I visited the state food reserve agency. Its packing halls are getting robots that lay closed film bags of flour, rice and pulses in cartons. It will tender for spring-buffered vacuum suction cup holders, 4,000 sets a year. A set is one complete holder with a cup for bags, and one smaller holder without a cup for the agency's own cups.

Bags weigh up to 1.5 kg. The film is loose and wrinkled, and bag tops vary by 15 mm in height and slope by up to 8°. The ejectors give 0.6 bar below atmosphere. Each holder must carry a straight pull of 40 N, which the bag cup must also reach. No more than 15 N may press on a bag. Bags must lie square, so neither holder may turn more than 2° either way. Each must take a 150 N sideways knock at its cup fastening.

These interfaces are fixed:
- Complete holder: M18 x 1, through 18.5 mm holes in 10 mm plates; G1/8 hose fitting, tightened to 7 N·m; male G1/4 for cups, as the store holds that thread.
- Smaller holder: M16 x 1, in tapped 12 mm bars; M6 hose fitting, 2 N·m; takes parallel G1/8 cup studs, 8 mm long, with an O-ring under the shoulder.

Hoses hang in loose loops. The complete holder may be 125 mm long and weigh 170 g, and stands at 75 mm pitch.

The halls are dry, 5 to 35 °C, with flour dust. The agency wants two million picks between overhauls. Its fitters carry open-ended spanners, and want to change a worn bag cup by hand. Spares will be tendered separately, so threads must be standard. A scrap torn off the cup must be easy to spot among food.

Price decides the award: we need to offer a set at about €40.

---

**What a loose 1.5 kg bag asks for**

The bag weighs 14.7 N, so the 40 N pull is a factor of 2.7 for acceleration and leaks. At 0.6 bar (0.06 N/mm²) it needs 667 mm² of sealed area, a circle of 29 mm. The worst load on the slide is the 150 N knock with the rod fully out. I choose 20 mm of stroke for the 15 mm height spread, which leaves 5 mm for the robot's set height.

**Leading air past a moving joint**

The port could sit on the fixed sleeve, with a sliding seal round the rod. With a 14 mm rod, the vacuum would then draw the rod in with 0.06 × 154 mm² = 9 N once the lip seals, as much as the whole buffer force. So the air goes straight through a hollow rod with a 5 mm bore, and the port travels with it. The hoses have loose loops, so they can follow. No seal slides.

**Fitting guide and spring inside an M18 thread**

A coil outside the sleeve would free the whole bore for guiding. It would also add its compressed length of 8.5 mm to the overhang, and open coils collect flour and pinch film. I put the coil inside, round a thinner stem of the rod.

The sleeve's length follows: 4 mm of rod entry, 20 of stroke, 8.5 of compressed coil and a 2.5 mm end wall make 35 mm. The rod is guided at the mouth and in that end wall. A 20 mm guide instead of the thin wall would add 17.5 mm and make the unit 129.5 mm long, over the limit.

A bearing bush has no room: a 14 mm bore under 16 mm spanner flats leaves 1 mm of wall. The sleeve is therefore brass and is the bearing itself, greased, against a nickel-plated steel rod made 0.08 mm under the bore. That also saves two bushes per set. A shallow groove along the rod carries grease and vents the spring's room.

**The buffer spring**

Stainless wire of 0.8 mm, 13.3 mm outside, with 5.5 active coils gives Gd⁴/8D³n = 0.33 N/mm. From 35.5 mm free it is fitted at 28.5 mm (2.3 N) and works down to 8.5 mm (9 N). Even if the whole 140 g unit rested on the bag as well, that is 10.4 N.

The rod's hexagon lands on the sleeve's mouth before the coil goes solid at about 6.8 mm. Outward, the port cap lands on the sleeve's other end and carries the lifted load.

**Keeping the bag square**

A pin in a slot would break through the 1.4 mm wall under the mounting thread, where the nuts run. Instead the stem has six flats, 9.9 mm across, in a 10 mm hexagon broached in the end wall. It turns about 1.1° each way and needs no loose piece.

**The sideways knock**

150 N at the cup's seat acts 37 mm below the sleeve's mouth. With guide centres 31.6 mm apart, the end wall takes 150 × 39.2/31.6 = 186 N and the mouth 336 N. The mouth sees 336/(13.92 × 3.3) = 7 MPa. The stem sees about 43 MPa where its flats begin (186 N × 22.25 mm over 97 mm³). At a plate 19 mm up the sleeve, the knock adds 336 × 16.9/238 = 24 MPa in the thread core to some 63 MPa from nuts tightened to 15 N·m.

**A cup for wrinkled film**

A plain flat lip bridges wrinkles and leaks. This cup has a thin flared skirt, 65 mm wide, whose edge is cut into 12 petals that can settle one by one. A rib backs each petal. Small ribs inside the skirt leave the air a way past the film.

One inward fold lets the lip tilt. Film may be drawn up as far as the fold, so I count only the 29.8 mm circle inside it: 697 mm² × 0.06 = 41.8 N.

Silicone of hardness 50 is soft enough to follow the film and to be stripped off a mould core. It is coloured bright blue, so that scraps show among food.

**Holding the cup without tools**

The cup's neck snaps over a bead on an adapter and is squeezed behind it. In steel the adapter would weigh about 51 g instead of 9 g (6.5 cm³), and take the unit to some 182 g, over the limit. Aluminium would pass, but needs a finish. Acetal needs none.

Slots across the adapter's nose keep the inlet open if film is sucked against it.

**Joints that fitters can undo**

A separate double nipple, G1/8 to G1/4, joins rod and adapter. Cups from the agency's store fit it once the adapter is off. O-rings lie in the thread reliefs and are squeezed 20 to 25 % by counterbores, so the faces still meet.

The port cap is 16 mm across and passes through the M18 x 1 nuts, which have 16.9 mm inside the thread. The nuts therefore come off without opening the slide.

**The smaller holder**

It repeats the layout in M16, with a 12 mm rod and 21 mm of stroke. Its spring gives 2 to 7.1 N. The rod ends in a tapped flange. Over the G1/8 thread the wall is 1.1 mm, so the groove is only 0.25 mm deep here, and only parallel studs are allowed.

One nut locks the sleeve in the tapped bar. The hexagonal cap, 13.2 mm over its corners, passes through that tapping.

**Making 4,000 sets for €40**

All metal pieces except the springs are turned from bar, with no dedicated casting or forging tools. Free-cutting steel with nickel plating is enough for a dry hall and machines faster than stainless. Rod, connector, nuts and the smaller cap start as hexagon bar, so their spanner faces come free.

The adapter could be injection moulded, but a tool with an unscrewing core at perhaps €12,000 would put €3 on each of the first year's pieces. It is turned from rod. The cup needs a mould in any case: a heated press mould, with a split ring for the fold.

**Assembly and service**

1. Drop the spring into the sleeve from the mouth.
2. Slide in the greased rod with its flats lined up.
3. Screw in the cap with its O-ring, using threadlocker and 7 N·m (2.5 N·m on the smaller holder), while holding the rod by its head.
4. Run on the nuts from the port end.
5. On the complete holder, add the connector with its O-rings, also with threadlocker and 7 N·m, then the adapter at 1.5 N·m, then the cup.

A worn cup is pulled off and replaced by hand.

**Check against the brief**

- Pull of 40 N: 41.8 N at the cup by calculation, but not shown, as the 5 % over rests on where film seals; its grip on real film and on the adapter's bead is to be tested, and the fold widened if it is too weak. On both holders the cap bears on at least 33 mm² of sleeve, so at 1.3 MPa or less.
- Height spread of 15 mm: met, 20 and 21 mm.
- Press of 15 N: met standing still at full stroke, 10.4 N and about 8 N on the smaller holder, plus a little friction; the shock of landing is to be tested.
- Slope of 8°: to be tested; the bellows is meant for 10°.
- Turning within 2°: met as drawn, about 1.1° and 1.5°; not shown with tolerances and wear, as 0.13 mm of play instead of 0.1 gives 2° on the smaller stem. Limits for both guides must be set.
- Knock of 150 N: met in steel and brass, with 87 MPa in the sleeve against some 170 at yield; on the smaller holder the knock puts 25 MPa in the sleeve and 42 MPa in the stem. The acetal thread, once it has crept, is to be tested.
- Fixed interfaces and standard threads: met, but for the O-ring on the agency's G1/8 studs. We must ask its size, as the counterbore is 10 mm wide.
- Length of 125 mm: met, 112 mm. Mass of 170 g: met, about 140 g. Pitch of 75 mm: met, with 5 mm left between cups tilted 10° toward each other.
- Two million picks in flour dust: to be tested. The spring works between about 160 and 610 MPa, with little fatigue margin at full stroke on every pick; its life must be worked out, and a less stressed spring drawn if need be.
- Cup changed by hand: to be tested for effort. Scraps easy to spot: met, by colour.
- Open-ended spanners: met, flats of 12 to 27 mm on every screwed piece. 5 to 35 °C: met, it changes the slide's 0.08 mm play by 0.004 mm.
- Price of €40: not costed; we need quotes for every piece before the offer. Bushless sleeves, plated free-cutting steel and the turned adapter serve it.

These weak spots stay open:
- The short guides multiply a side force at the lip about five times. At a friction of 0.12, some 4 N sideways can hold the rod against its rest force. A longer end wall must be worked out, within the 13 mm left.
- No wiper keeps flour out of the grease, and no filter keeps it out of the air. A wiper has to be drawn, and the agency asked if its ejectors have filters.
- A hose fitting tightened without a second spanner on the cap puts about 440 N on each corner of the brass guide. The fitters' instructions must demand that spanner.

**Bags that fall where people work**

If the vacuum fails, the bag drops and can hit someone. The fence against this belongs to the robot's cell, since the robot's reach and speed set its distance. A sheet packed with each set therefore makes it a condition of use: before the holders pick a bag, each robot must stand behind a fence whose gate stops it, far enough out that no bag can fall or fly onto anyone. The fence comes on top of the €40.

design.py (build123d, millimetres) builds the pieces and their assembly, and ends with product, the parts list, where each made piece names the folder of its shop programs. Its other words: bodies: what moves as one, the first standing still; joins: how the copies of a body hold; joints: a tree, each at 0 in the pose drawn; after: joints that move first; lifted: off the floor for this move; stops: copies that meet at the end of a range; springs: their two ends; order: each copy with the way it comes from, and how far; show: about six seconds of the product at work; stands: false if it is held, hung or bolted down; mounted: what a wall, door or bench holds; part_of: the larger machine; limbs: a latch, tab or flap that bends as part of its piece; carries: the load of its use; yearly: how many are made in a year; spec: the ratings, loads, sizes and flows of such a product; tools: tool points with their payload; tolerances: datums, sizes and fits that matter, by piece.

FILE: design.py
"""Spring-buffered suction cup holder M18 with a petal bag cup, and the bare M16 holder of the same series.

Each piece is built along its own z, which runs from the cup toward the vacuum port.
"""
from collections import namedtuple
from math import atan, cos, degrees, radians, sin, tan

from build123d import *


# ---- Threads
Thread = namedtuple("Thread", "name d pitch core_d angle")
g18, g14 = Thread("G1/8", 9.73, 0.907, 8.8, 55), Thread("G1/4", 13.16, 1.337, 11.8, 55)  # ISO 228, with tap drill and flank angle
m8, m7 = Thread("M8 x 0.75", 8, 0.75, 7.3, 60), Thread("M7 x 0.75", 7, 0.75, 6.3, 60)  # ISO 261
m6 = Thread("M6", 6, 1, 5, 60)  # ISO 261
mount_pitch = 1  # metric fine thread of sleeves and nuts, ISO 261
thread_lead = 0.7  # chamfer at the start of a thread, in pitches
g18_depth, m6_depth = 8, 6  # full thread in a port, G1/8 to DIN 3852-2
tap_overrun, drill_overrun = 2.5, 2  # the tap's lead goes past the full thread, and the drill past the tap

# ---- Sealed joints in the air's way: a stud has an O-ring in its relief, and the socket's gland squeezes it by 20 to 25 %
Stud = namedtuple("Stud", "thread length neck_d neck_width gland_d ring_bore ring_cord")
cap_stud = Stud(m8, length=11, neck_d=6.8, neck_width=1.85, gland_d=8.3, ring_bore=6.5, ring_cord=1)
small_cap_stud = Stud(m7, length=10, neck_d=5.7, neck_width=1.85, gland_d=7.3, ring_bore=5.5, ring_cord=1)
rod_stud = Stud(g18, length=g18_depth, neck_d=8.2, neck_width=1.85, gland_d=10, ring_bore=8, ring_cord=1.2)  # length to ISO 1179
cup_stud = Stud(g14, length=12, neck_d=11.2, neck_width=2.15, gland_d=13.6, ring_bore=11, ring_cord=1.5)  # length to ISO 1179
gland_overrun = 0.15  # a gland is so much deeper than the relief is wide
gland_lead = 30  # degrees: a gland's mouth leads the ring in

# ---- Common to both holders
edge = 0.3  # edge break and lead-in
fine_edge = 0.2  # the same beside narrow seats
hex_bevel = 20  # cone that takes the corners off a hexagon's face
drill_point = 118
sleeve_flat_length = 7
nut_flats, nut_corners = 22, 25

# ---- The slide: the nickel-plated steel rod runs in the sleeve's bare brass, in lithium grease
# Its stem is a hexagon in a hexagon hole of the sleeve's end wall, which keeps it from turning
running_play = 0.08  # comes off the rod, before plating
guide_play = 0.1
end_wall = 2.5  # of the sleeve: it guides the stem and seats the spring
rod_entry = 4  # length of rod inside the sleeve at rest
coil_tolerance = 0.25  # each way on a spring's diameter, EN 15800 grade 1: it runs free between stem and bore
flat_overrun = 1  # the stem's flats are so much longer than the stroke needs
root_round = 0.5  # between a rod and its head; the sleeve's mouth is chamfered as much
groove_round = 1.25  # the groove along a rod carries grease, and vents the spring's room
groove_start = 1.5  # from the rod's head to the centre of the groove's round end

# ---- Sleeve and lock nuts
sleeve_d, sleeve_length, sleeve_flats, sleeve_tail = 18, 35, 16, 1
nut_height = 6
nut_seat, nut_gap = 12.7, 1  # where the nuts stand on the sleeve

# ---- Rod and spring
rod_d, stroke, groove_depth = 14, 20, 0.5
stem_d, stem_flats, air_d = 11.3, 10, 5
stem_angle = 150  # from x to the stem's flat that lies parallel to the sleeve's flats
hex_flats, rod_hex_height = 17, 6
spring_d, spring_wire, spring_coils, spring_free = 13.3, 0.8, 5.5, 35.5  # 2.3 N at rest, 9 N at full stroke

# ---- Port cap
cap_d, cap_length, cap_flats, cap_edge = 16, 15, 14, 0.6
waist_d, waist_width = 13.8, 4

# ---- Connector
connector_hex_height = 4

# ---- Adapter
adapter_d, adapter_height, adapter_flats = 30, 7, 27
spigot_d, spigot_length = 24, 2.7  # its shoulders squeeze the cup's neck by 16 %
bead_d, bead_land = 28.5, 0.8  # the cup's neck snaps over it
nose_d, nose_height = 22, 4.5  # a cone that leads the neck on and keeps the bag off the inlet
slot_count, slot_width, slot_depth = 3, 3, 2  # slots across the nose give six side openings

# ---- Cup; depths count from the face of its neck
neck_d, neck_height = 35.5, 3
neck_bore, neck_wall = 22.5, 3.2  # as moulded; stretched 7 % on the spigot
ridge_d, fold_d, skirt_root_d, lip_d = 41.5, 32, 40.6, 65
first_ridge, fold, second_ridge = (4.8, 7), (8, 9.2), (11.2, 12.8)  # the depths between which each runs
skirt_root, cup_height = 13.2, 25
skirt_radius = 90  # the skirt flares like a trumpet
cup_wall, fold_slant = 1.1, 0.8  # the wall, and how far its inner corners lie along the axis from the outer ones
lip_edge = 0.75  # height of the lip's edge along the axis
cup_round, cup_fine_round = 0.9, 0.4
petal_count, petal_radius, notch_radius = 12, 7.8, 3.4
rib_width, rib_round, rib_blend, knee_round = 1.8, 0.4, 0.4, 1.5
rib_foot, rib_knee, rib_tip = (19.8, 13.7), (24.5, 15.6), (30.9, 23.6)  # radius and depth
cleat_width = 1.2  # ribs inside the skirt leave the air a way past the film
cleat_outline = [(19.8, 13.8), (25.6, 19.3), (23.6, 19.3), (19.8, 15.8)]  # radius and depth
bellows_tilt = 10  # to each side

# ---- Bare holder
small_sleeve_d, small_sleeve_length, small_sleeve_flats, small_sleeve_tail = 16, 36, 14, 1.2
small_nut_height, small_nut_seat = 5, 26
small_rod_d, small_stroke = 12, 21
small_groove_depth = 0.25  # it leaves 0.85 of wall over the cup's thread
small_stem_d, small_stem_flats, small_air_d = 9.7, 9, 4
small_stem_angle = 50  # from x to the stem's flat that lies parallel to the sleeve's flats
flange_d, flange_height, flange_flats = 16, 2.5, 14
flange_flat_angle = 60  # from x to a flat of the flange
small_spring_d, small_spring_wire, small_spring_coils, small_spring_free = 11.4, 0.7, 7, 37.5  # 2 N at rest, 7.1 N at full stroke
small_cap_flats, small_cap_corners, small_cap_length, small_cap_edge = 12, 13.2, 16, 1

# ---- Ratings
vacuum = 0.6  # bar below the atmosphere
pull_off = 40  # N: that vacuum on the circle inside the fold
payload = 1.5  # kg of sealed bag
knock = 150  # N sideways on the adapter, and on the bare holder's flange

# ---- Sizes that follow
hex_corners = hex_flats / cos(radians(30))
spring_fitted = sleeve_length - end_wall - rod_entry
small_spring_fitted = small_sleeve_length - end_wall - rod_entry
rod_step = rod_hex_height + stroke + rod_entry
rod_length = rod_hex_height + stroke + sleeve_length
small_rod_step = flange_height + small_stroke + rod_entry
small_rod_length = flange_height + small_stroke + small_sleeve_length
stem_flat_length = end_wall + stroke + flat_overrun
small_stem_flat_length = end_wall + small_stroke + flat_overrun
bead_start = adapter_height + spigot_length
nose_start = bead_start + bead_land
adapter_length = nose_start + nose_height
fold_depth = sum(fold) / 2
petal_centre = lip_d / 2 - petal_radius
rim_d, rim_depth = lip_d + 2 * edge, cup_height + edge  # the skirt before its petals are cut

# ---- Stations along each holder, from the sleeve's mouth
rod_z = -stroke - rod_hex_height
adapter_z = rod_z - connector_hex_height
cup_z = adapter_z - adapter_height
lip_z = cup_z - cup_height
port_z = sleeve_length + cap_length
nut_z = (nut_seat, nut_seat + nut_height + nut_gap)
small_rod_z = -small_stroke - flange_height
small_port_z = small_sleeve_length + small_cap_length


# ---- Sketches and outlines that several pieces share

def half_section(points):
    """The face inside (radius, z) points, in the XZ plane."""
    with BuildSketch(Plane.XZ) as section:
        Polygon(*points, align=None)
    return section.sketch


def hexagon(flats, z=0):
    with BuildSketch(Plane.XY.offset(z)) as section:
        RegularPolygon(flats / 2, 6, major_radius=False)
    return section.sketch


def flat_cuts(flats, angle=0):
    """What two spanner flats take off a round."""
    with BuildSketch() as section:
        with PolarLocations(flats, 2, start_angle=angle):
            Rectangle(flats, flats)
    return section.sketch


def stem_cuts(flats, angle, z):
    """What six guide flats take off a stem, one of them at this angle from x."""
    with BuildSketch(Plane.XY.offset(z)) as section:
        Circle(flats)
        RegularPolygon((flats - guide_play) / 2, 6, major_radius=False, rotation=angle - 90, mode=Mode.SUBTRACT)
    return section.sketch


def bevel(flats, d, z=0, way=1):
    """Outline of the cone on a hexagon's face at z, out to the diameter d."""
    face = flats / 2 - fine_edge
    return [(face, z), (d / 2, z + way * (d / 2 - face) * tan(radians(hex_bevel)))]


def stud(joint, z=0, way=1):
    """Outline of a male thread from its shoulder at z to its tip, with the relief in which the O-ring lies."""
    r, neck, lead = joint.thread.d / 2, joint.neck_d / 2, thread_lead * joint.thread.pitch
    outline = [(neck, 0), (neck, joint.neck_width), (r, joint.neck_width), (r, joint.length - lead), (r - lead, joint.length)]
    return [(radius, z + way * h) for radius, h in outline]


def gland(joint, z=0, way=1):
    """Outline of the counterbore round a stud's O-ring, from its mouth at z to the female thread."""
    r, depth = joint.gland_d / 2, joint.neck_width + gland_overrun
    outline = [(r + fine_edge, 0), (r, fine_edge / tan(radians(gland_lead))), (r, depth), (joint.thread.d / 2, depth)]
    return [(radius, z + way * h) for radius, h in outline]


def tapped_end(size, depth, air, z=0, way=1):
    """Outline from the end of a thread that is tapped to depth from z, through its tap drill, to the air's bore."""
    core, drilled = size.core_d / 2, depth + drill_overrun
    outline = [(size.d / 2, depth), (core, depth), (core, drilled), (air / 2, drilled + (core - air / 2) / tan(radians(drill_point / 2)))]
    return [(radius, z + way * h) for radius, h in outline]


def socket(joint, air, z=0, way=1):
    """Outline of the blind hole for a stud, from its mouth at z to the air's bore."""
    return [*gland(joint, z, way), *tapped_end(joint.thread, joint.length + tap_overrun, air, z, way)]


def port(size, depth, air, z=0, way=1):
    """Outline of a hose fitting's port with full thread to depth, from its mouth at z to the air's bore."""
    return [(size.d / 2 + fine_edge, z), (size.d / 2, z + way * fine_edge), *tapped_end(size, depth + tap_overrun, air, z, way)]


def shank(d, stem, head, step, end):
    """Outline of a rod and its stem, from its head to the end on which the cap seats."""
    r = (d - running_play) / 2
    return [(r, head), (r, step - fine_edge), (r - fine_edge, step), (stem / 2, step), (stem / 2, end - edge), (stem / 2 - edge, end)]


def root_edge(rod, d, head):
    """The circle in which a rod of diameter d meets its head."""
    return rod.edges().filter_by(GeomType.CIRCLE).sort_by_distance((d / 2, 0, head))[0]


def grease_groove(d, depth, head, step):
    """Along a rod of diameter d, from its head through its step; on +y."""
    start = head + groove_start
    with BuildPart() as groove:
        with BuildSketch(Plane.XZ):
            with BuildLine():
                Polyline((groove_round, start), (groove_round, step + edge), (0, step + edge), (0, start - groove_round))
                RadiusArc((0, start - groove_round), (groove_round, start), -groove_round)
            make_face()
        revolve(axis=Axis.Z)
    return Pos(0, (d - running_play) / 2 - depth + groove_round, 0) * groove.part


# ---- Pieces that come in two sizes

def sleeve(d, length, flats, tail, bore, guide):
    """Origin: the mouth; the spanner flats lie on y, as do two flats of the stem's guide."""
    floor, lead, pilot = length - end_wall, thread_lead * mount_pitch, guide / 2 - edge
    with BuildPart() as part:
        revolve(half_section([
            (bore / 2 + root_round, 0), (d / 2 - lead, 0), (d / 2, lead), (d / 2, length - tail), (d / 2 - tail, length),
            (guide / 2 + fine_edge, length), (pilot, length - fine_edge - edge),
            (pilot, floor + 2 * edge / tan(radians(drill_point / 2))), (guide / 2 + edge, floor),
            (bore / 2, floor), (bore / 2, root_round)]), Axis.Z)
        extrude(hexagon(guide), length, mode=Mode.SUBTRACT)
        extrude(flat_cuts(flats, 90), sleeve_flat_length, mode=Mode.SUBTRACT)
    return part.part


def lock_nut(d, height):
    with BuildPart() as part:
        extrude(hexagon(nut_flats), height)
        revolve(half_section([
            (d / 2, edge), (d / 2 + edge, 0), *bevel(nut_flats, nut_corners),
            *bevel(nut_flats, nut_corners, height, -1)[::-1], (d / 2 + edge, height), (d / 2, height - edge)]), Axis.Z, mode=Mode.INTERSECT)
    return part.part


def coil_spring(d, wire, length):
    with BuildPart() as part:
        with BuildSketch():
            Circle(d / 2)
            Circle(d / 2 - wire, mode=Mode.SUBTRACT)
        extrude(amount=length)
    return part.part


def o_ring(joint):
    with BuildPart() as part:
        Torus((joint.ring_bore + joint.ring_cord) / 2, joint.ring_cord / 2)
    return part.part


# ---- The complete unit

def make_sleeve():
    """Mounting thread M18 x 1."""
    return sleeve(sleeve_d, sleeve_length, sleeve_flats, sleeve_tail, rod_d, stem_flats)


def make_lock_nut():
    return lock_nut(sleeve_d, nut_height)


def make_rod():
    """Sockets G1/8 (ISO 228) for the connector and M8 x 0.75 for the cap. Origin: the face of the hexagon toward the cup; the groove lies on +y."""
    past_corners = hex_corners + 2 * edge
    with BuildPart() as part:
        extrude(hexagon(hex_flats), rod_length)
        revolve(half_section([
            *socket(rod_stud, air_d)[::-1],
            *bevel(hex_flats, past_corners), *bevel(hex_flats, past_corners, rod_hex_height, -1)[::-1],
            *shank(rod_d, stem_d, rod_hex_height, rod_step, rod_length),
            *socket(cap_stud, air_d, rod_length, -1)]), Axis.Z, mode=Mode.INTERSECT)
        fillet(root_edge(part, rod_d, rod_hex_height), root_round)
        extrude(stem_cuts(stem_flats, stem_angle, rod_length), -stem_flat_length, mode=Mode.SUBTRACT)
        add(grease_groove(rod_d, groove_depth, rod_hex_height, rod_step), mode=Mode.SUBTRACT)
    return part.part


def make_port_cap():
    """Stud M8 x 0.75 for the rod below, vacuum port G1/8 (ISO 228) above. Origin: the face that lands on the sleeve."""
    r, waist, collar = cap_d / 2, waist_d / 2, (cap_length - waist_width) / 2
    with BuildPart() as part:
        revolve(half_section([
            (air_d / 2, -cap_stud.length), *stud(cap_stud, way=-1)[::-1], (r - edge, 0), (r, edge),
            (r, collar - edge), (r - edge, collar), (waist, collar),
            (waist, collar + waist_width), (r - edge, collar + waist_width), (r, collar + waist_width + edge),
            (r, cap_length - cap_edge), (r - cap_edge, cap_length), *port(g18, g18_depth, air_d, cap_length, -1)]), Axis.Z)
        extrude(flat_cuts(cap_flats), cap_length, mode=Mode.SUBTRACT)
    return part.part


def make_connector():
    """Double nipple, G1/8 into either rod and G1/4 for a cup (ISO 228). Origin: the face toward the rod."""
    past_corners, cup_tip = hex_corners + 2 * edge, -connector_hex_height - cup_stud.length
    with BuildPart() as part:
        extrude(hexagon(hex_flats, cup_tip), rod_stud.length - cup_tip)
        revolve(half_section([
            (air_d / 2, rod_stud.length), *stud(rod_stud)[::-1],
            *bevel(hex_flats, past_corners, way=-1), *bevel(hex_flats, past_corners, -connector_hex_height)[::-1],
            *stud(cup_stud, -connector_hex_height, -1), (air_d / 2, cup_tip)]), Axis.Z, mode=Mode.INTERSECT)
    return part.part


def make_adapter():
    """Tapped G1/4 (ISO 228) right through. Origin: the face toward the connector."""
    r, spigot, bead, nose = adapter_d / 2, spigot_d / 2, bead_d / 2, nose_d / 2
    with BuildPart() as part:
        revolve(half_section([
            *gland(cup_stud, way=-1)[::-1], (r - edge, 0), (r, -edge), (r, -adapter_height),
            (spigot, -adapter_height), (spigot, -bead_start), (bead, -bead_start), (bead, -nose_start),
            (nose, -adapter_length), (g14.d / 2, -adapter_length)]), Axis.Z)
        extrude(flat_cuts(adapter_flats), -adapter_height, mode=Mode.SUBTRACT)
        with BuildSketch(Plane.XY.offset(-adapter_length)):
            with PolarLocations(0, slot_count):
                Rectangle(bead_d, slot_width)
        extrude(amount=slot_depth, mode=Mode.SUBTRACT)
    return part.part


def corners(section, *points):
    """The corners of a sketch that lie at these points."""
    return [section.vertices().sort_by_distance(p)[0] for p in points]


def cup_outside():
    """Half the cup's outer body: neck, two ridges with the fold between them, and skirt."""
    neck, ridge, waist = neck_d / 2, ridge_d / 2, fold_d / 2
    heel, instep, root = (neck, 0), (neck, -neck_height), (skirt_root_d / 2, -skirt_root)
    first, second = [(ridge, -h) for h in first_ridge], [(ridge, -h) for h in second_ridge]
    valley, lip = [(waist, -h) for h in fold], (rim_d / 2, lip_edge - rim_depth)
    with BuildSketch(Plane.XZ) as section:
        with BuildLine():
            Polyline(lip, (rim_d / 2, -rim_depth), (0, -rim_depth), (0, 0), heel, instep, *first, *valley, *second, root)
            RadiusArc(root, lip, -skirt_radius)
        make_face()
        fillet(corners(section, heel, *first, second[0]), cup_round)
        fillet(corners(section, instep, *valley, second[1]), cup_fine_round)
    return section.sketch


def cup_inside():
    """Half the room in the cup, one wall inside the outer body."""
    bore, ridge, waist, root = neck_bore / 2, ridge_d / 2 - cup_wall, fold_d / 2 - cup_wall, skirt_root_d / 2 - cup_wall
    first = [(neck_d / 2 - 2 * cup_wall, -neck_wall), (ridge, -first_ridge[0] - fold_slant / 2), (ridge, fold_slant - first_ridge[1])]
    valley = [(waist, fold_slant - fold[0]), (waist, -fold[1] - fold_slant)]
    second = [(root, -second_ridge[0] - fold_slant), (root, -skirt_root - fold_slant)]
    lip = (rim_d / 2, -rim_depth)
    with BuildSketch(Plane.XZ) as section:
        with BuildLine():
            Polyline(lip, (0, -rim_depth), (0, 0), (bore, 0), (bore, -neck_wall), *first, *valley, *second)
            RadiusArc(second[1], lip, -skirt_radius)
        make_face()
        fillet(corners(section, *valley, *second), cup_round)
        fillet(corners(section, *first), cup_fine_round)
    return section.sketch


def petals():
    """The wavy edge of the skirt, seen along the axis."""
    with BuildSketch() as section:
        Circle(petal_centre)
        with PolarLocations(petal_centre, petal_count):
            Circle(petal_radius)
        fillet([v for v in section.vertices() if Vector(v).length < lip_d / 2 - edge], notch_radius)
    return section.sketch


def petal_rib():
    """The stiffener on the back of a petal, rooted in the outer body."""
    foot, knee, tip = ((r, -h) for r, h in (rib_foot, rib_knee, rib_tip))
    with BuildPart() as rib:
        with BuildSketch(Plane.XZ) as section:
            Polygon(foot, (foot[0], tip[1]), tip, knee, align=None)
            fillet(corners(section, knee), knee_round)
        extrude(amount=rib_width / 2, both=True)
        fillet([e for e in rib.edges() if abs(e.center().Y) > rib_round and e.center().X > foot[0] + edge and e.center().Z > tip[1] + edge], rib_round)
    return rib.part


def cleat():
    """A rib inside the skirt."""
    with BuildPart() as rib:
        with BuildSketch(Plane.XZ):
            Polygon(*[(r, -h) for r, h in cleat_outline], align=None)
        extrude(amount=cleat_width / 2, both=True)
    return rib.part


def cup_body():
    """The cup's outside, solid: ribs blended into the skirt, and the petals cut."""
    with BuildPart() as part:
        revolve(cup_outside(), Axis.Z)
        with PolarLocations(0, petal_count):
            add(petal_rib())
        fillet(part.edges(Select.NEW), rib_blend)
        extrude(petals(), -rim_depth, mode=Mode.INTERSECT)
    return part.part


def make_cup():
    """Silicone, hardness 50. Origin: the face of the neck."""
    with BuildPart() as part:
        add(cup_body())
        revolve(cup_inside(), Axis.Z, mode=Mode.SUBTRACT)
        with PolarLocations(0, petal_count, start_angle=180 / petal_count):
            add(cleat())
    return part.part


def make_spring():
    return coil_spring(spring_d, spring_wire, spring_fitted)


def make_cap_ring():
    return o_ring(cap_stud)


def make_rod_ring():
    return o_ring(rod_stud)


def make_cup_ring():
    return o_ring(cup_stud)


# ---- The bare holder

def make_small_sleeve():
    """Mounting thread M16 x 1."""
    return sleeve(small_sleeve_d, small_sleeve_length, small_sleeve_flats, small_sleeve_tail, small_rod_d, small_stem_flats)


def make_small_nut():
    return lock_nut(small_sleeve_d, small_nut_height)


def make_small_rod():
    """Sockets G1/8 (ISO 228, for parallel studs only) for a cup's connector and M7 x 0.75 for the cap.

    Origin: the outer face of the flange; the groove lies on +y.
    """
    flange = flange_d / 2
    with BuildPart() as part:
        revolve(half_section([
            *socket(rod_stud, small_air_d)[::-1],
            (flange - edge, 0), (flange, edge), (flange, flange_height - fine_edge), (flange - fine_edge, flange_height),
            *shank(small_rod_d, small_stem_d, flange_height, small_rod_step, small_rod_length),
            *socket(small_cap_stud, small_air_d, small_rod_length, -1)]), Axis.Z)
        fillet(root_edge(part, small_rod_d, flange_height), root_round)
        extrude(flat_cuts(flange_flats, flange_flat_angle), flange_height, mode=Mode.SUBTRACT)
        extrude(stem_cuts(small_stem_flats, small_stem_angle, small_rod_length), -small_stem_flat_length, mode=Mode.SUBTRACT)
        add(grease_groove(small_rod_d, small_groove_depth, flange_height, small_rod_step), mode=Mode.SUBTRACT)
    return part.part


def make_small_cap():
    """Stud M7 x 0.75 for the rod below, vacuum port M6 (ISO 261) above. Origin: the face that lands on the sleeve."""
    r = small_cap_corners / 2
    with BuildPart() as part:
        extrude(hexagon(small_cap_flats, -small_cap_stud.length), small_cap_stud.length + small_cap_length)
        revolve(half_section([
            (small_air_d / 2, -small_cap_stud.length), *stud(small_cap_stud, way=-1)[::-1],
            *bevel(small_cap_flats, small_cap_corners), (r, small_cap_length - small_cap_edge), (r - small_cap_edge, small_cap_length),
            *port(m6, m6_depth, small_air_d, small_cap_length, -1)]), Axis.Z, mode=Mode.INTERSECT)
    return part.part


def make_small_spring():
    return coil_spring(small_spring_d, small_spring_wire, small_spring_fitted)


def make_small_ring():
    return o_ring(small_cap_stud)



def lying(x, y, heading, first, second):
    slope = atan((first[1] - second[1]) / (second[0] - first[0]))
    height = first[1] * cos(slope) + first[0] * sin(slope)
    return Pos(x, y, height) * Rot(0, 0, heading) * Rot(0, 90 + degrees(slope), 0) * Rot(0, 0, 180)


rod_turn, cap_turn, connector_turn, adapter_turn, cup_turn, nut_turns = -65, 58, -14, 77, 180 / petal_count, (-19, 16)
small_rod_turn, small_nut_turn, small_cap_turn = -140, 22, 21

unit = lying(0, 0, -55, (lip_z + lip_edge, petal_centre * cos(radians(cup_turn)) + petal_radius), (port_z - cap_edge, cap_d / 2))
bare = lying(-26.6, -9.7, -76, (small_rod_z + edge, flange_d / 2), (small_nut_seat, nut_corners / 2 * cos(radians(small_nut_turn))))


def on(holder, z, turn=0):
    return holder * Pos(0, 0, z) * Rot(0, 0, turn)


def point(holder, z):
    return list(on(holder, z).position)


def way(place, x, y, z):
    return list((place * Pos(x, y, z)).position - place.position)


if __name__ == "__main__":
    nut = make_lock_nut()
    assembly = Compound(children=[
        on(unit, 0, rod_turn + stem_angle - 90) * make_sleeve(),  # Sleeve-1
        *[on(unit, z, turn) * nut for z, turn in zip(nut_z, nut_turns)],  # Lock nut
        on(unit, rod_entry) * make_spring(),  # Spring-1
        on(unit, rod_z, rod_turn) * make_rod(),  # Rod-1
        on(unit, sleeve_length - cap_stud.neck_width / 2) * make_cap_ring(),  # Cap ring-1
        on(unit, sleeve_length, cap_turn) * make_port_cap(),  # Port cap-1
        on(unit, rod_z + rod_stud.neck_width / 2) * make_rod_ring(),  # Rod ring-1
        on(unit, rod_z, connector_turn) * make_connector(),  # Connector-1
        on(unit, adapter_z - cup_stud.neck_width / 2) * make_cup_ring(),  # Cup ring-1
        on(unit, adapter_z, adapter_turn) * make_adapter(),  # Adapter-1
        on(unit, cup_z, cup_turn) * make_cup(),  # Cup-1
        on(bare, 0, small_rod_turn + small_stem_angle - 90) * make_small_sleeve(),  # Small sleeve-1
        on(bare, small_nut_seat, small_nut_turn) * make_small_nut(),  # Small nut-1
        on(bare, rod_entry) * make_small_spring(),  # Small spring-1
        on(bare, small_rod_z, small_rod_turn) * make_small_rod(),  # Small rod-1
        on(bare, small_sleeve_length - small_cap_stud.neck_width / 2) * make_small_ring(),  # Small ring-1
        on(bare, small_sleeve_length, small_cap_turn) * make_small_cap(),  # Small cap-1
    ])


def thread(male, d, pitch, start, end):
    return {"male": male, "d": d, "pitch": pitch, "from": [0, 0, start], "to": [0, 0, end]}


def stud_thread(joint, z=0, way=1):
    return thread(True, joint.thread.d, joint.thread.pitch, z + way * joint.neck_width, z + way * joint.length)


def socket_thread(joint, z=0, way=1):
    return thread(False, joint.thread.d, joint.thread.pitch, z + way * (joint.neck_width + gland_overrun), z + way * (joint.length + tap_overrun))


def port_thread(size, depth, z=0, way=1):
    return thread(False, size.d, size.pitch, z, z + way * (depth + tap_overrun))


def plated(folder, *threads):
    return {"folder": folder, "material": "free-cutting steel 11SMnPb30", "finish": "nickel", "threads": list(threads)}


def brass_sleeve(folder, d, length):
    """Plated outside only: the bare brass inside is the rod's bearing."""
    return {"folder": folder, "material": "brass C360", "finish": "nickel", "threads": [thread(True, d, mount_pitch, 0, length)]}


def nitrile_ring(joint):
    return {"bought": f"ORING {joint.ring_bore}x{joint.ring_cord}", "material": "rubber NBR", "finish": "black rubber"}


def gauged_coil(d, length):
    return {"features": [{"at": [d / 2, 0, length / 2], "size": [-coil_tolerance, coil_tolerance]}]}


def turn_for(travel):
    """Degrees by which a nut is turned to go so far."""
    return 360 * travel / mount_pitch


def nut_joint(name, holder, back, forth, **more):
    """A nut is run along its sleeve to set the holder's height in the tool frame, and comes off at the port's end."""
    return {"name": name, "type": "screw", "on": "sleeves", "moves": name, "at": point(holder, 0), "axis": way(holder, 0, 0, 1),
            "pitch": mount_pitch, "range": [turn_for(back), turn_for(forth)], "comes_out": True, **more}


to_port, to_cup, sideways = way(unit, 0, 0, 1), way(unit, 0, 0, -1), way(unit, 0, 1, 0)
small_to_port, small_to_cup, small_sideways = way(bare, 0, 0, 1), way(bare, 0, 0, -1), way(bare, 0, 1, 0)
front_nut_back, rear_nut_forth = -nut_seat - nut_height, sleeve_length - nut_z[1]  # each off its end of the thread

product = {
    "name": "Spring-buffered suction cup holder M18 with petal bag cup, beside the bare M16 holder",
    "yearly": 4000,
    "pieces": {
        "Sleeve": brass_sleeve("sleeve", sleeve_d, sleeve_length),
        "Lock nut": plated("lock_nut", thread(False, sleeve_d, mount_pitch, 0, nut_height)),
        "Rod": plated("rod", socket_thread(rod_stud), socket_thread(cap_stud, rod_length, -1)),
        "Port cap": plated("port_cap", stud_thread(cap_stud, way=-1), port_thread(g18, g18_depth, cap_length, -1)),
        "Connector": plated("connector", stud_thread(rod_stud), stud_thread(cup_stud, -connector_hex_height, -1)),
        # Tightened to 1.5 N m. The standard G1/4 stud engages 0.7 diameters; two would be longer than adapter and bellows together.
        "Adapter": {"folder": "adapter", "material": "acetal (POM)", "finish": "white plastic",
                    "threads": [thread(False, g14.d, g14.pitch, -cup_stud.neck_width - gland_overrun, -adapter_length)]},
        "Cup": {"folder": "cup", "material": "silicone", "finish": "#05a8f8 rubber"},
        "Spring": {"folder": "spring", "material": "stainless steel 304", "finish": "stainless steel"},
        "Cap ring": nitrile_ring(cap_stud),
        "Rod ring": nitrile_ring(rod_stud),
        "Cup ring": nitrile_ring(cup_stud),
        "Small sleeve": brass_sleeve("small_sleeve", small_sleeve_d, small_sleeve_length),
        "Small nut": plated("small_nut", thread(False, small_sleeve_d, mount_pitch, 0, small_nut_height)),
        "Small rod": plated("small_rod", socket_thread(rod_stud), socket_thread(small_cap_stud, small_rod_length, -1)),
        "Small cap": plated("small_cap", stud_thread(small_cap_stud, way=-1), port_thread(m6, m6_depth, small_cap_length, -1)),
        "Small spring": {"folder": "small_spring", "material": "stainless steel 304", "finish": "stainless steel"},
        "Small ring": nitrile_ring(small_cap_stud),
    },
    "bodies": {
        "sleeves": ["Sleeve-1", "Spring-1", "Small sleeve-1", "Small spring-1"],
        "front nut": ["Lock nut-1"],
        "rear nut": ["Lock nut-2"],
        "small nut": ["Small nut-1"],
        "rod": ["Rod-1", "Cap ring-1", "Port cap-1", "Rod ring-1", "Connector-1", "Cup ring-1", "Adapter-1", "Cup-1"],
        "small rod": ["Small rod-1", "Small ring-1", "Small cap-1"],
    },
    # Each cap is at least as tight as the hose fitting in its port: 7 N m for G1/8 (300 MPa in the stud's neck), 2.5 N m for M6 (160 MPa)
    "joins": [["Cup-1", "Adapter-1", "snap"]],
    "joints": [
        {"name": "buffer", "type": "slide", "on": "sleeves", "moves": "rod", "at": point(unit, 0), "axis": to_port, "range": [0, stroke],
         "lifted": True, "after": {"small buffer": small_stroke}},
        {"name": "small buffer", "type": "slide", "on": "sleeves", "moves": "small rod", "at": point(bare, 0), "axis": small_to_port, "range": [0, small_stroke]},
        nut_joint("front nut", unit, front_nut_back, sleeve_length - nut_height - nut_seat, after={"rear nut": turn_for(rear_nut_forth)}),
        nut_joint("rear nut", unit, -nut_z[1], rear_nut_forth, after={"front nut": turn_for(front_nut_back)}),
        nut_joint("small nut", bare, -small_nut_seat, small_sleeve_length - small_nut_seat),
    ],
    "stops": [
        {"joint": "buffer", "at": 0, "between": ["Port cap-1", "Sleeve-1"]},
        {"joint": "buffer", "at": stroke, "between": ["Rod-1", "Sleeve-1"]},
        {"joint": "small buffer", "at": 0, "between": ["Small cap-1", "Small sleeve-1"]},
        {"joint": "small buffer", "at": small_stroke, "between": ["Small rod-1", "Small sleeve-1"]},
    ],
    "limbs": [{"name": "bellows", "of": "Cup-1", "box": [[-lip_d, -lip_d, -rim_depth], [lip_d, lip_d, -second_ridge[0]]],
               "at": point(unit, cup_z - fold_depth), "axis": way(unit, 1, 0, 0), "range": [-bellows_tilt, bellows_tilt]}],
    "springs": [
        {"copy": "Spring-1", "from": ["rod", point(unit, rod_entry)], "to": ["sleeves", point(unit, sleeve_length - end_wall)]},
        {"copy": "Small spring-1", "from": ["small rod", point(bare, rod_entry)], "to": ["sleeves", point(bare, small_sleeve_length - end_wall)]},
    ],
    "tolerances": {"Spring": gauged_coil(spring_d, spring_fitted), "Small spring": gauged_coil(small_spring_d, small_spring_fitted)},
    "order": [
        {"put": ["Sleeve-1"]},
        {"put": ["Spring-1"], "from": to_cup, "travel": 40},
        {"put": ["Rod-1"], "from": to_cup, "travel": 50},  # greased along rod, groove and stem
        {"group": "cap with ring", "steps": [
            {"put": ["Port cap-1"]},
            {"put": ["Cap ring-1"], "from": to_cup, "travel": 15}]},
        {"put": ["@cap with ring"], "from": to_port, "travel": 20},
        {"put": ["Lock nut-1"], "from": to_port, "travel": 45},
        {"put": ["Lock nut-2"], "from": to_port, "travel": 40},
        {"group": "connector with rings", "steps": [
            {"put": ["Connector-1"]},
            {"put": ["Rod ring-1"], "from": to_port, "travel": 15},
            {"put": ["Cup ring-1"], "from": to_cup, "travel": 15}]},
        {"put": ["@connector with rings"], "from": to_cup, "travel": 20},
        {"put": ["Adapter-1"], "from": to_cup, "travel": 15},
        {"put": ["Cup-1"], "from": to_cup, "travel": 15},
        {"group": "bare holder", "steps": [
            {"put": ["Small sleeve-1"]},
            {"put": ["Small spring-1"], "from": small_to_cup, "travel": 40},
            {"put": ["Small rod-1"], "from": small_to_cup, "travel": 50},  # greased likewise
            {"group": "small cap with ring", "steps": [
                {"put": ["Small cap-1"]},
                {"put": ["Small ring-1"], "from": small_to_cup, "travel": 15}]},
            {"put": ["@small cap with ring"], "from": small_to_port, "travel": 20},
            {"put": ["Small nut-1"], "from": small_to_port, "travel": 30}]},
        {"put": ["@bare holder"], "from": small_to_port, "travel": 90},
    ],
    "show": [
        {"move": {"bellows": bellows_tilt}, "seconds": 0.6},
        {"move": {"buffer": stroke, "small buffer": small_stroke, "bellows": 0}, "seconds": 1.3},
        {"move": {"buffer": 0, "small buffer": 0}, "seconds": 1.1},
        {"move": {"bellows": -bellows_tilt / 2}, "seconds": 0.6},
        {"move": {"bellows": 0}, "seconds": 0.5},
        {"move": {"buffer": stroke / 2, "small buffer": small_stroke / 2}, "seconds": 1},
        {"move": {"buffer": 0, "small buffer": 0}, "seconds": 0.9},
    ],
    "tools": [{"on": "Cup-1", "at": point(unit, lip_z), "payload_kg": payload}],
    "carries": [{"on": ["Cup-1"], "newtons": pull_off, "way": to_cup}],
    "stands": False,
    "mounted": ["Sleeve-1", "Small sleeve-1"],
    "part_of": "robot's end-of-arm tool",
    "spec": {
        "grams": 220,
        "mates": [["Sleeve-1", f"M{sleeve_d}x{mount_pitch}"], ["Port cap-1", g18.name], ["Connector-1", g14.name],
                  ["Small sleeve-1", f"M{small_sleeve_d}x{mount_pitch}"], ["Small cap-1", m6.name], ["Small rod-1", g18.name]],
        "loads": [{"on": "Small rod-1", "newtons": pull_off, "way": small_to_cup},
                  {"on": "Adapter-1", "newtons": knock, "way": sideways, "at": point(unit, cup_z)},
                  {"on": "Small rod-1", "newtons": knock, "way": small_sideways, "at": point(bare, small_rod_z)}],
        "flows": [{"of": "air", "bar": vacuum, "in": point(unit, cup_z - skirt_root), "out": point(unit, port_z - 1), "bore": air_d},
                  {"of": "air", "bar": vacuum, "in": point(bare, small_rod_z + 1), "out": point(bare, small_port_z - 1), "bore": small_air_d}],
    },
}
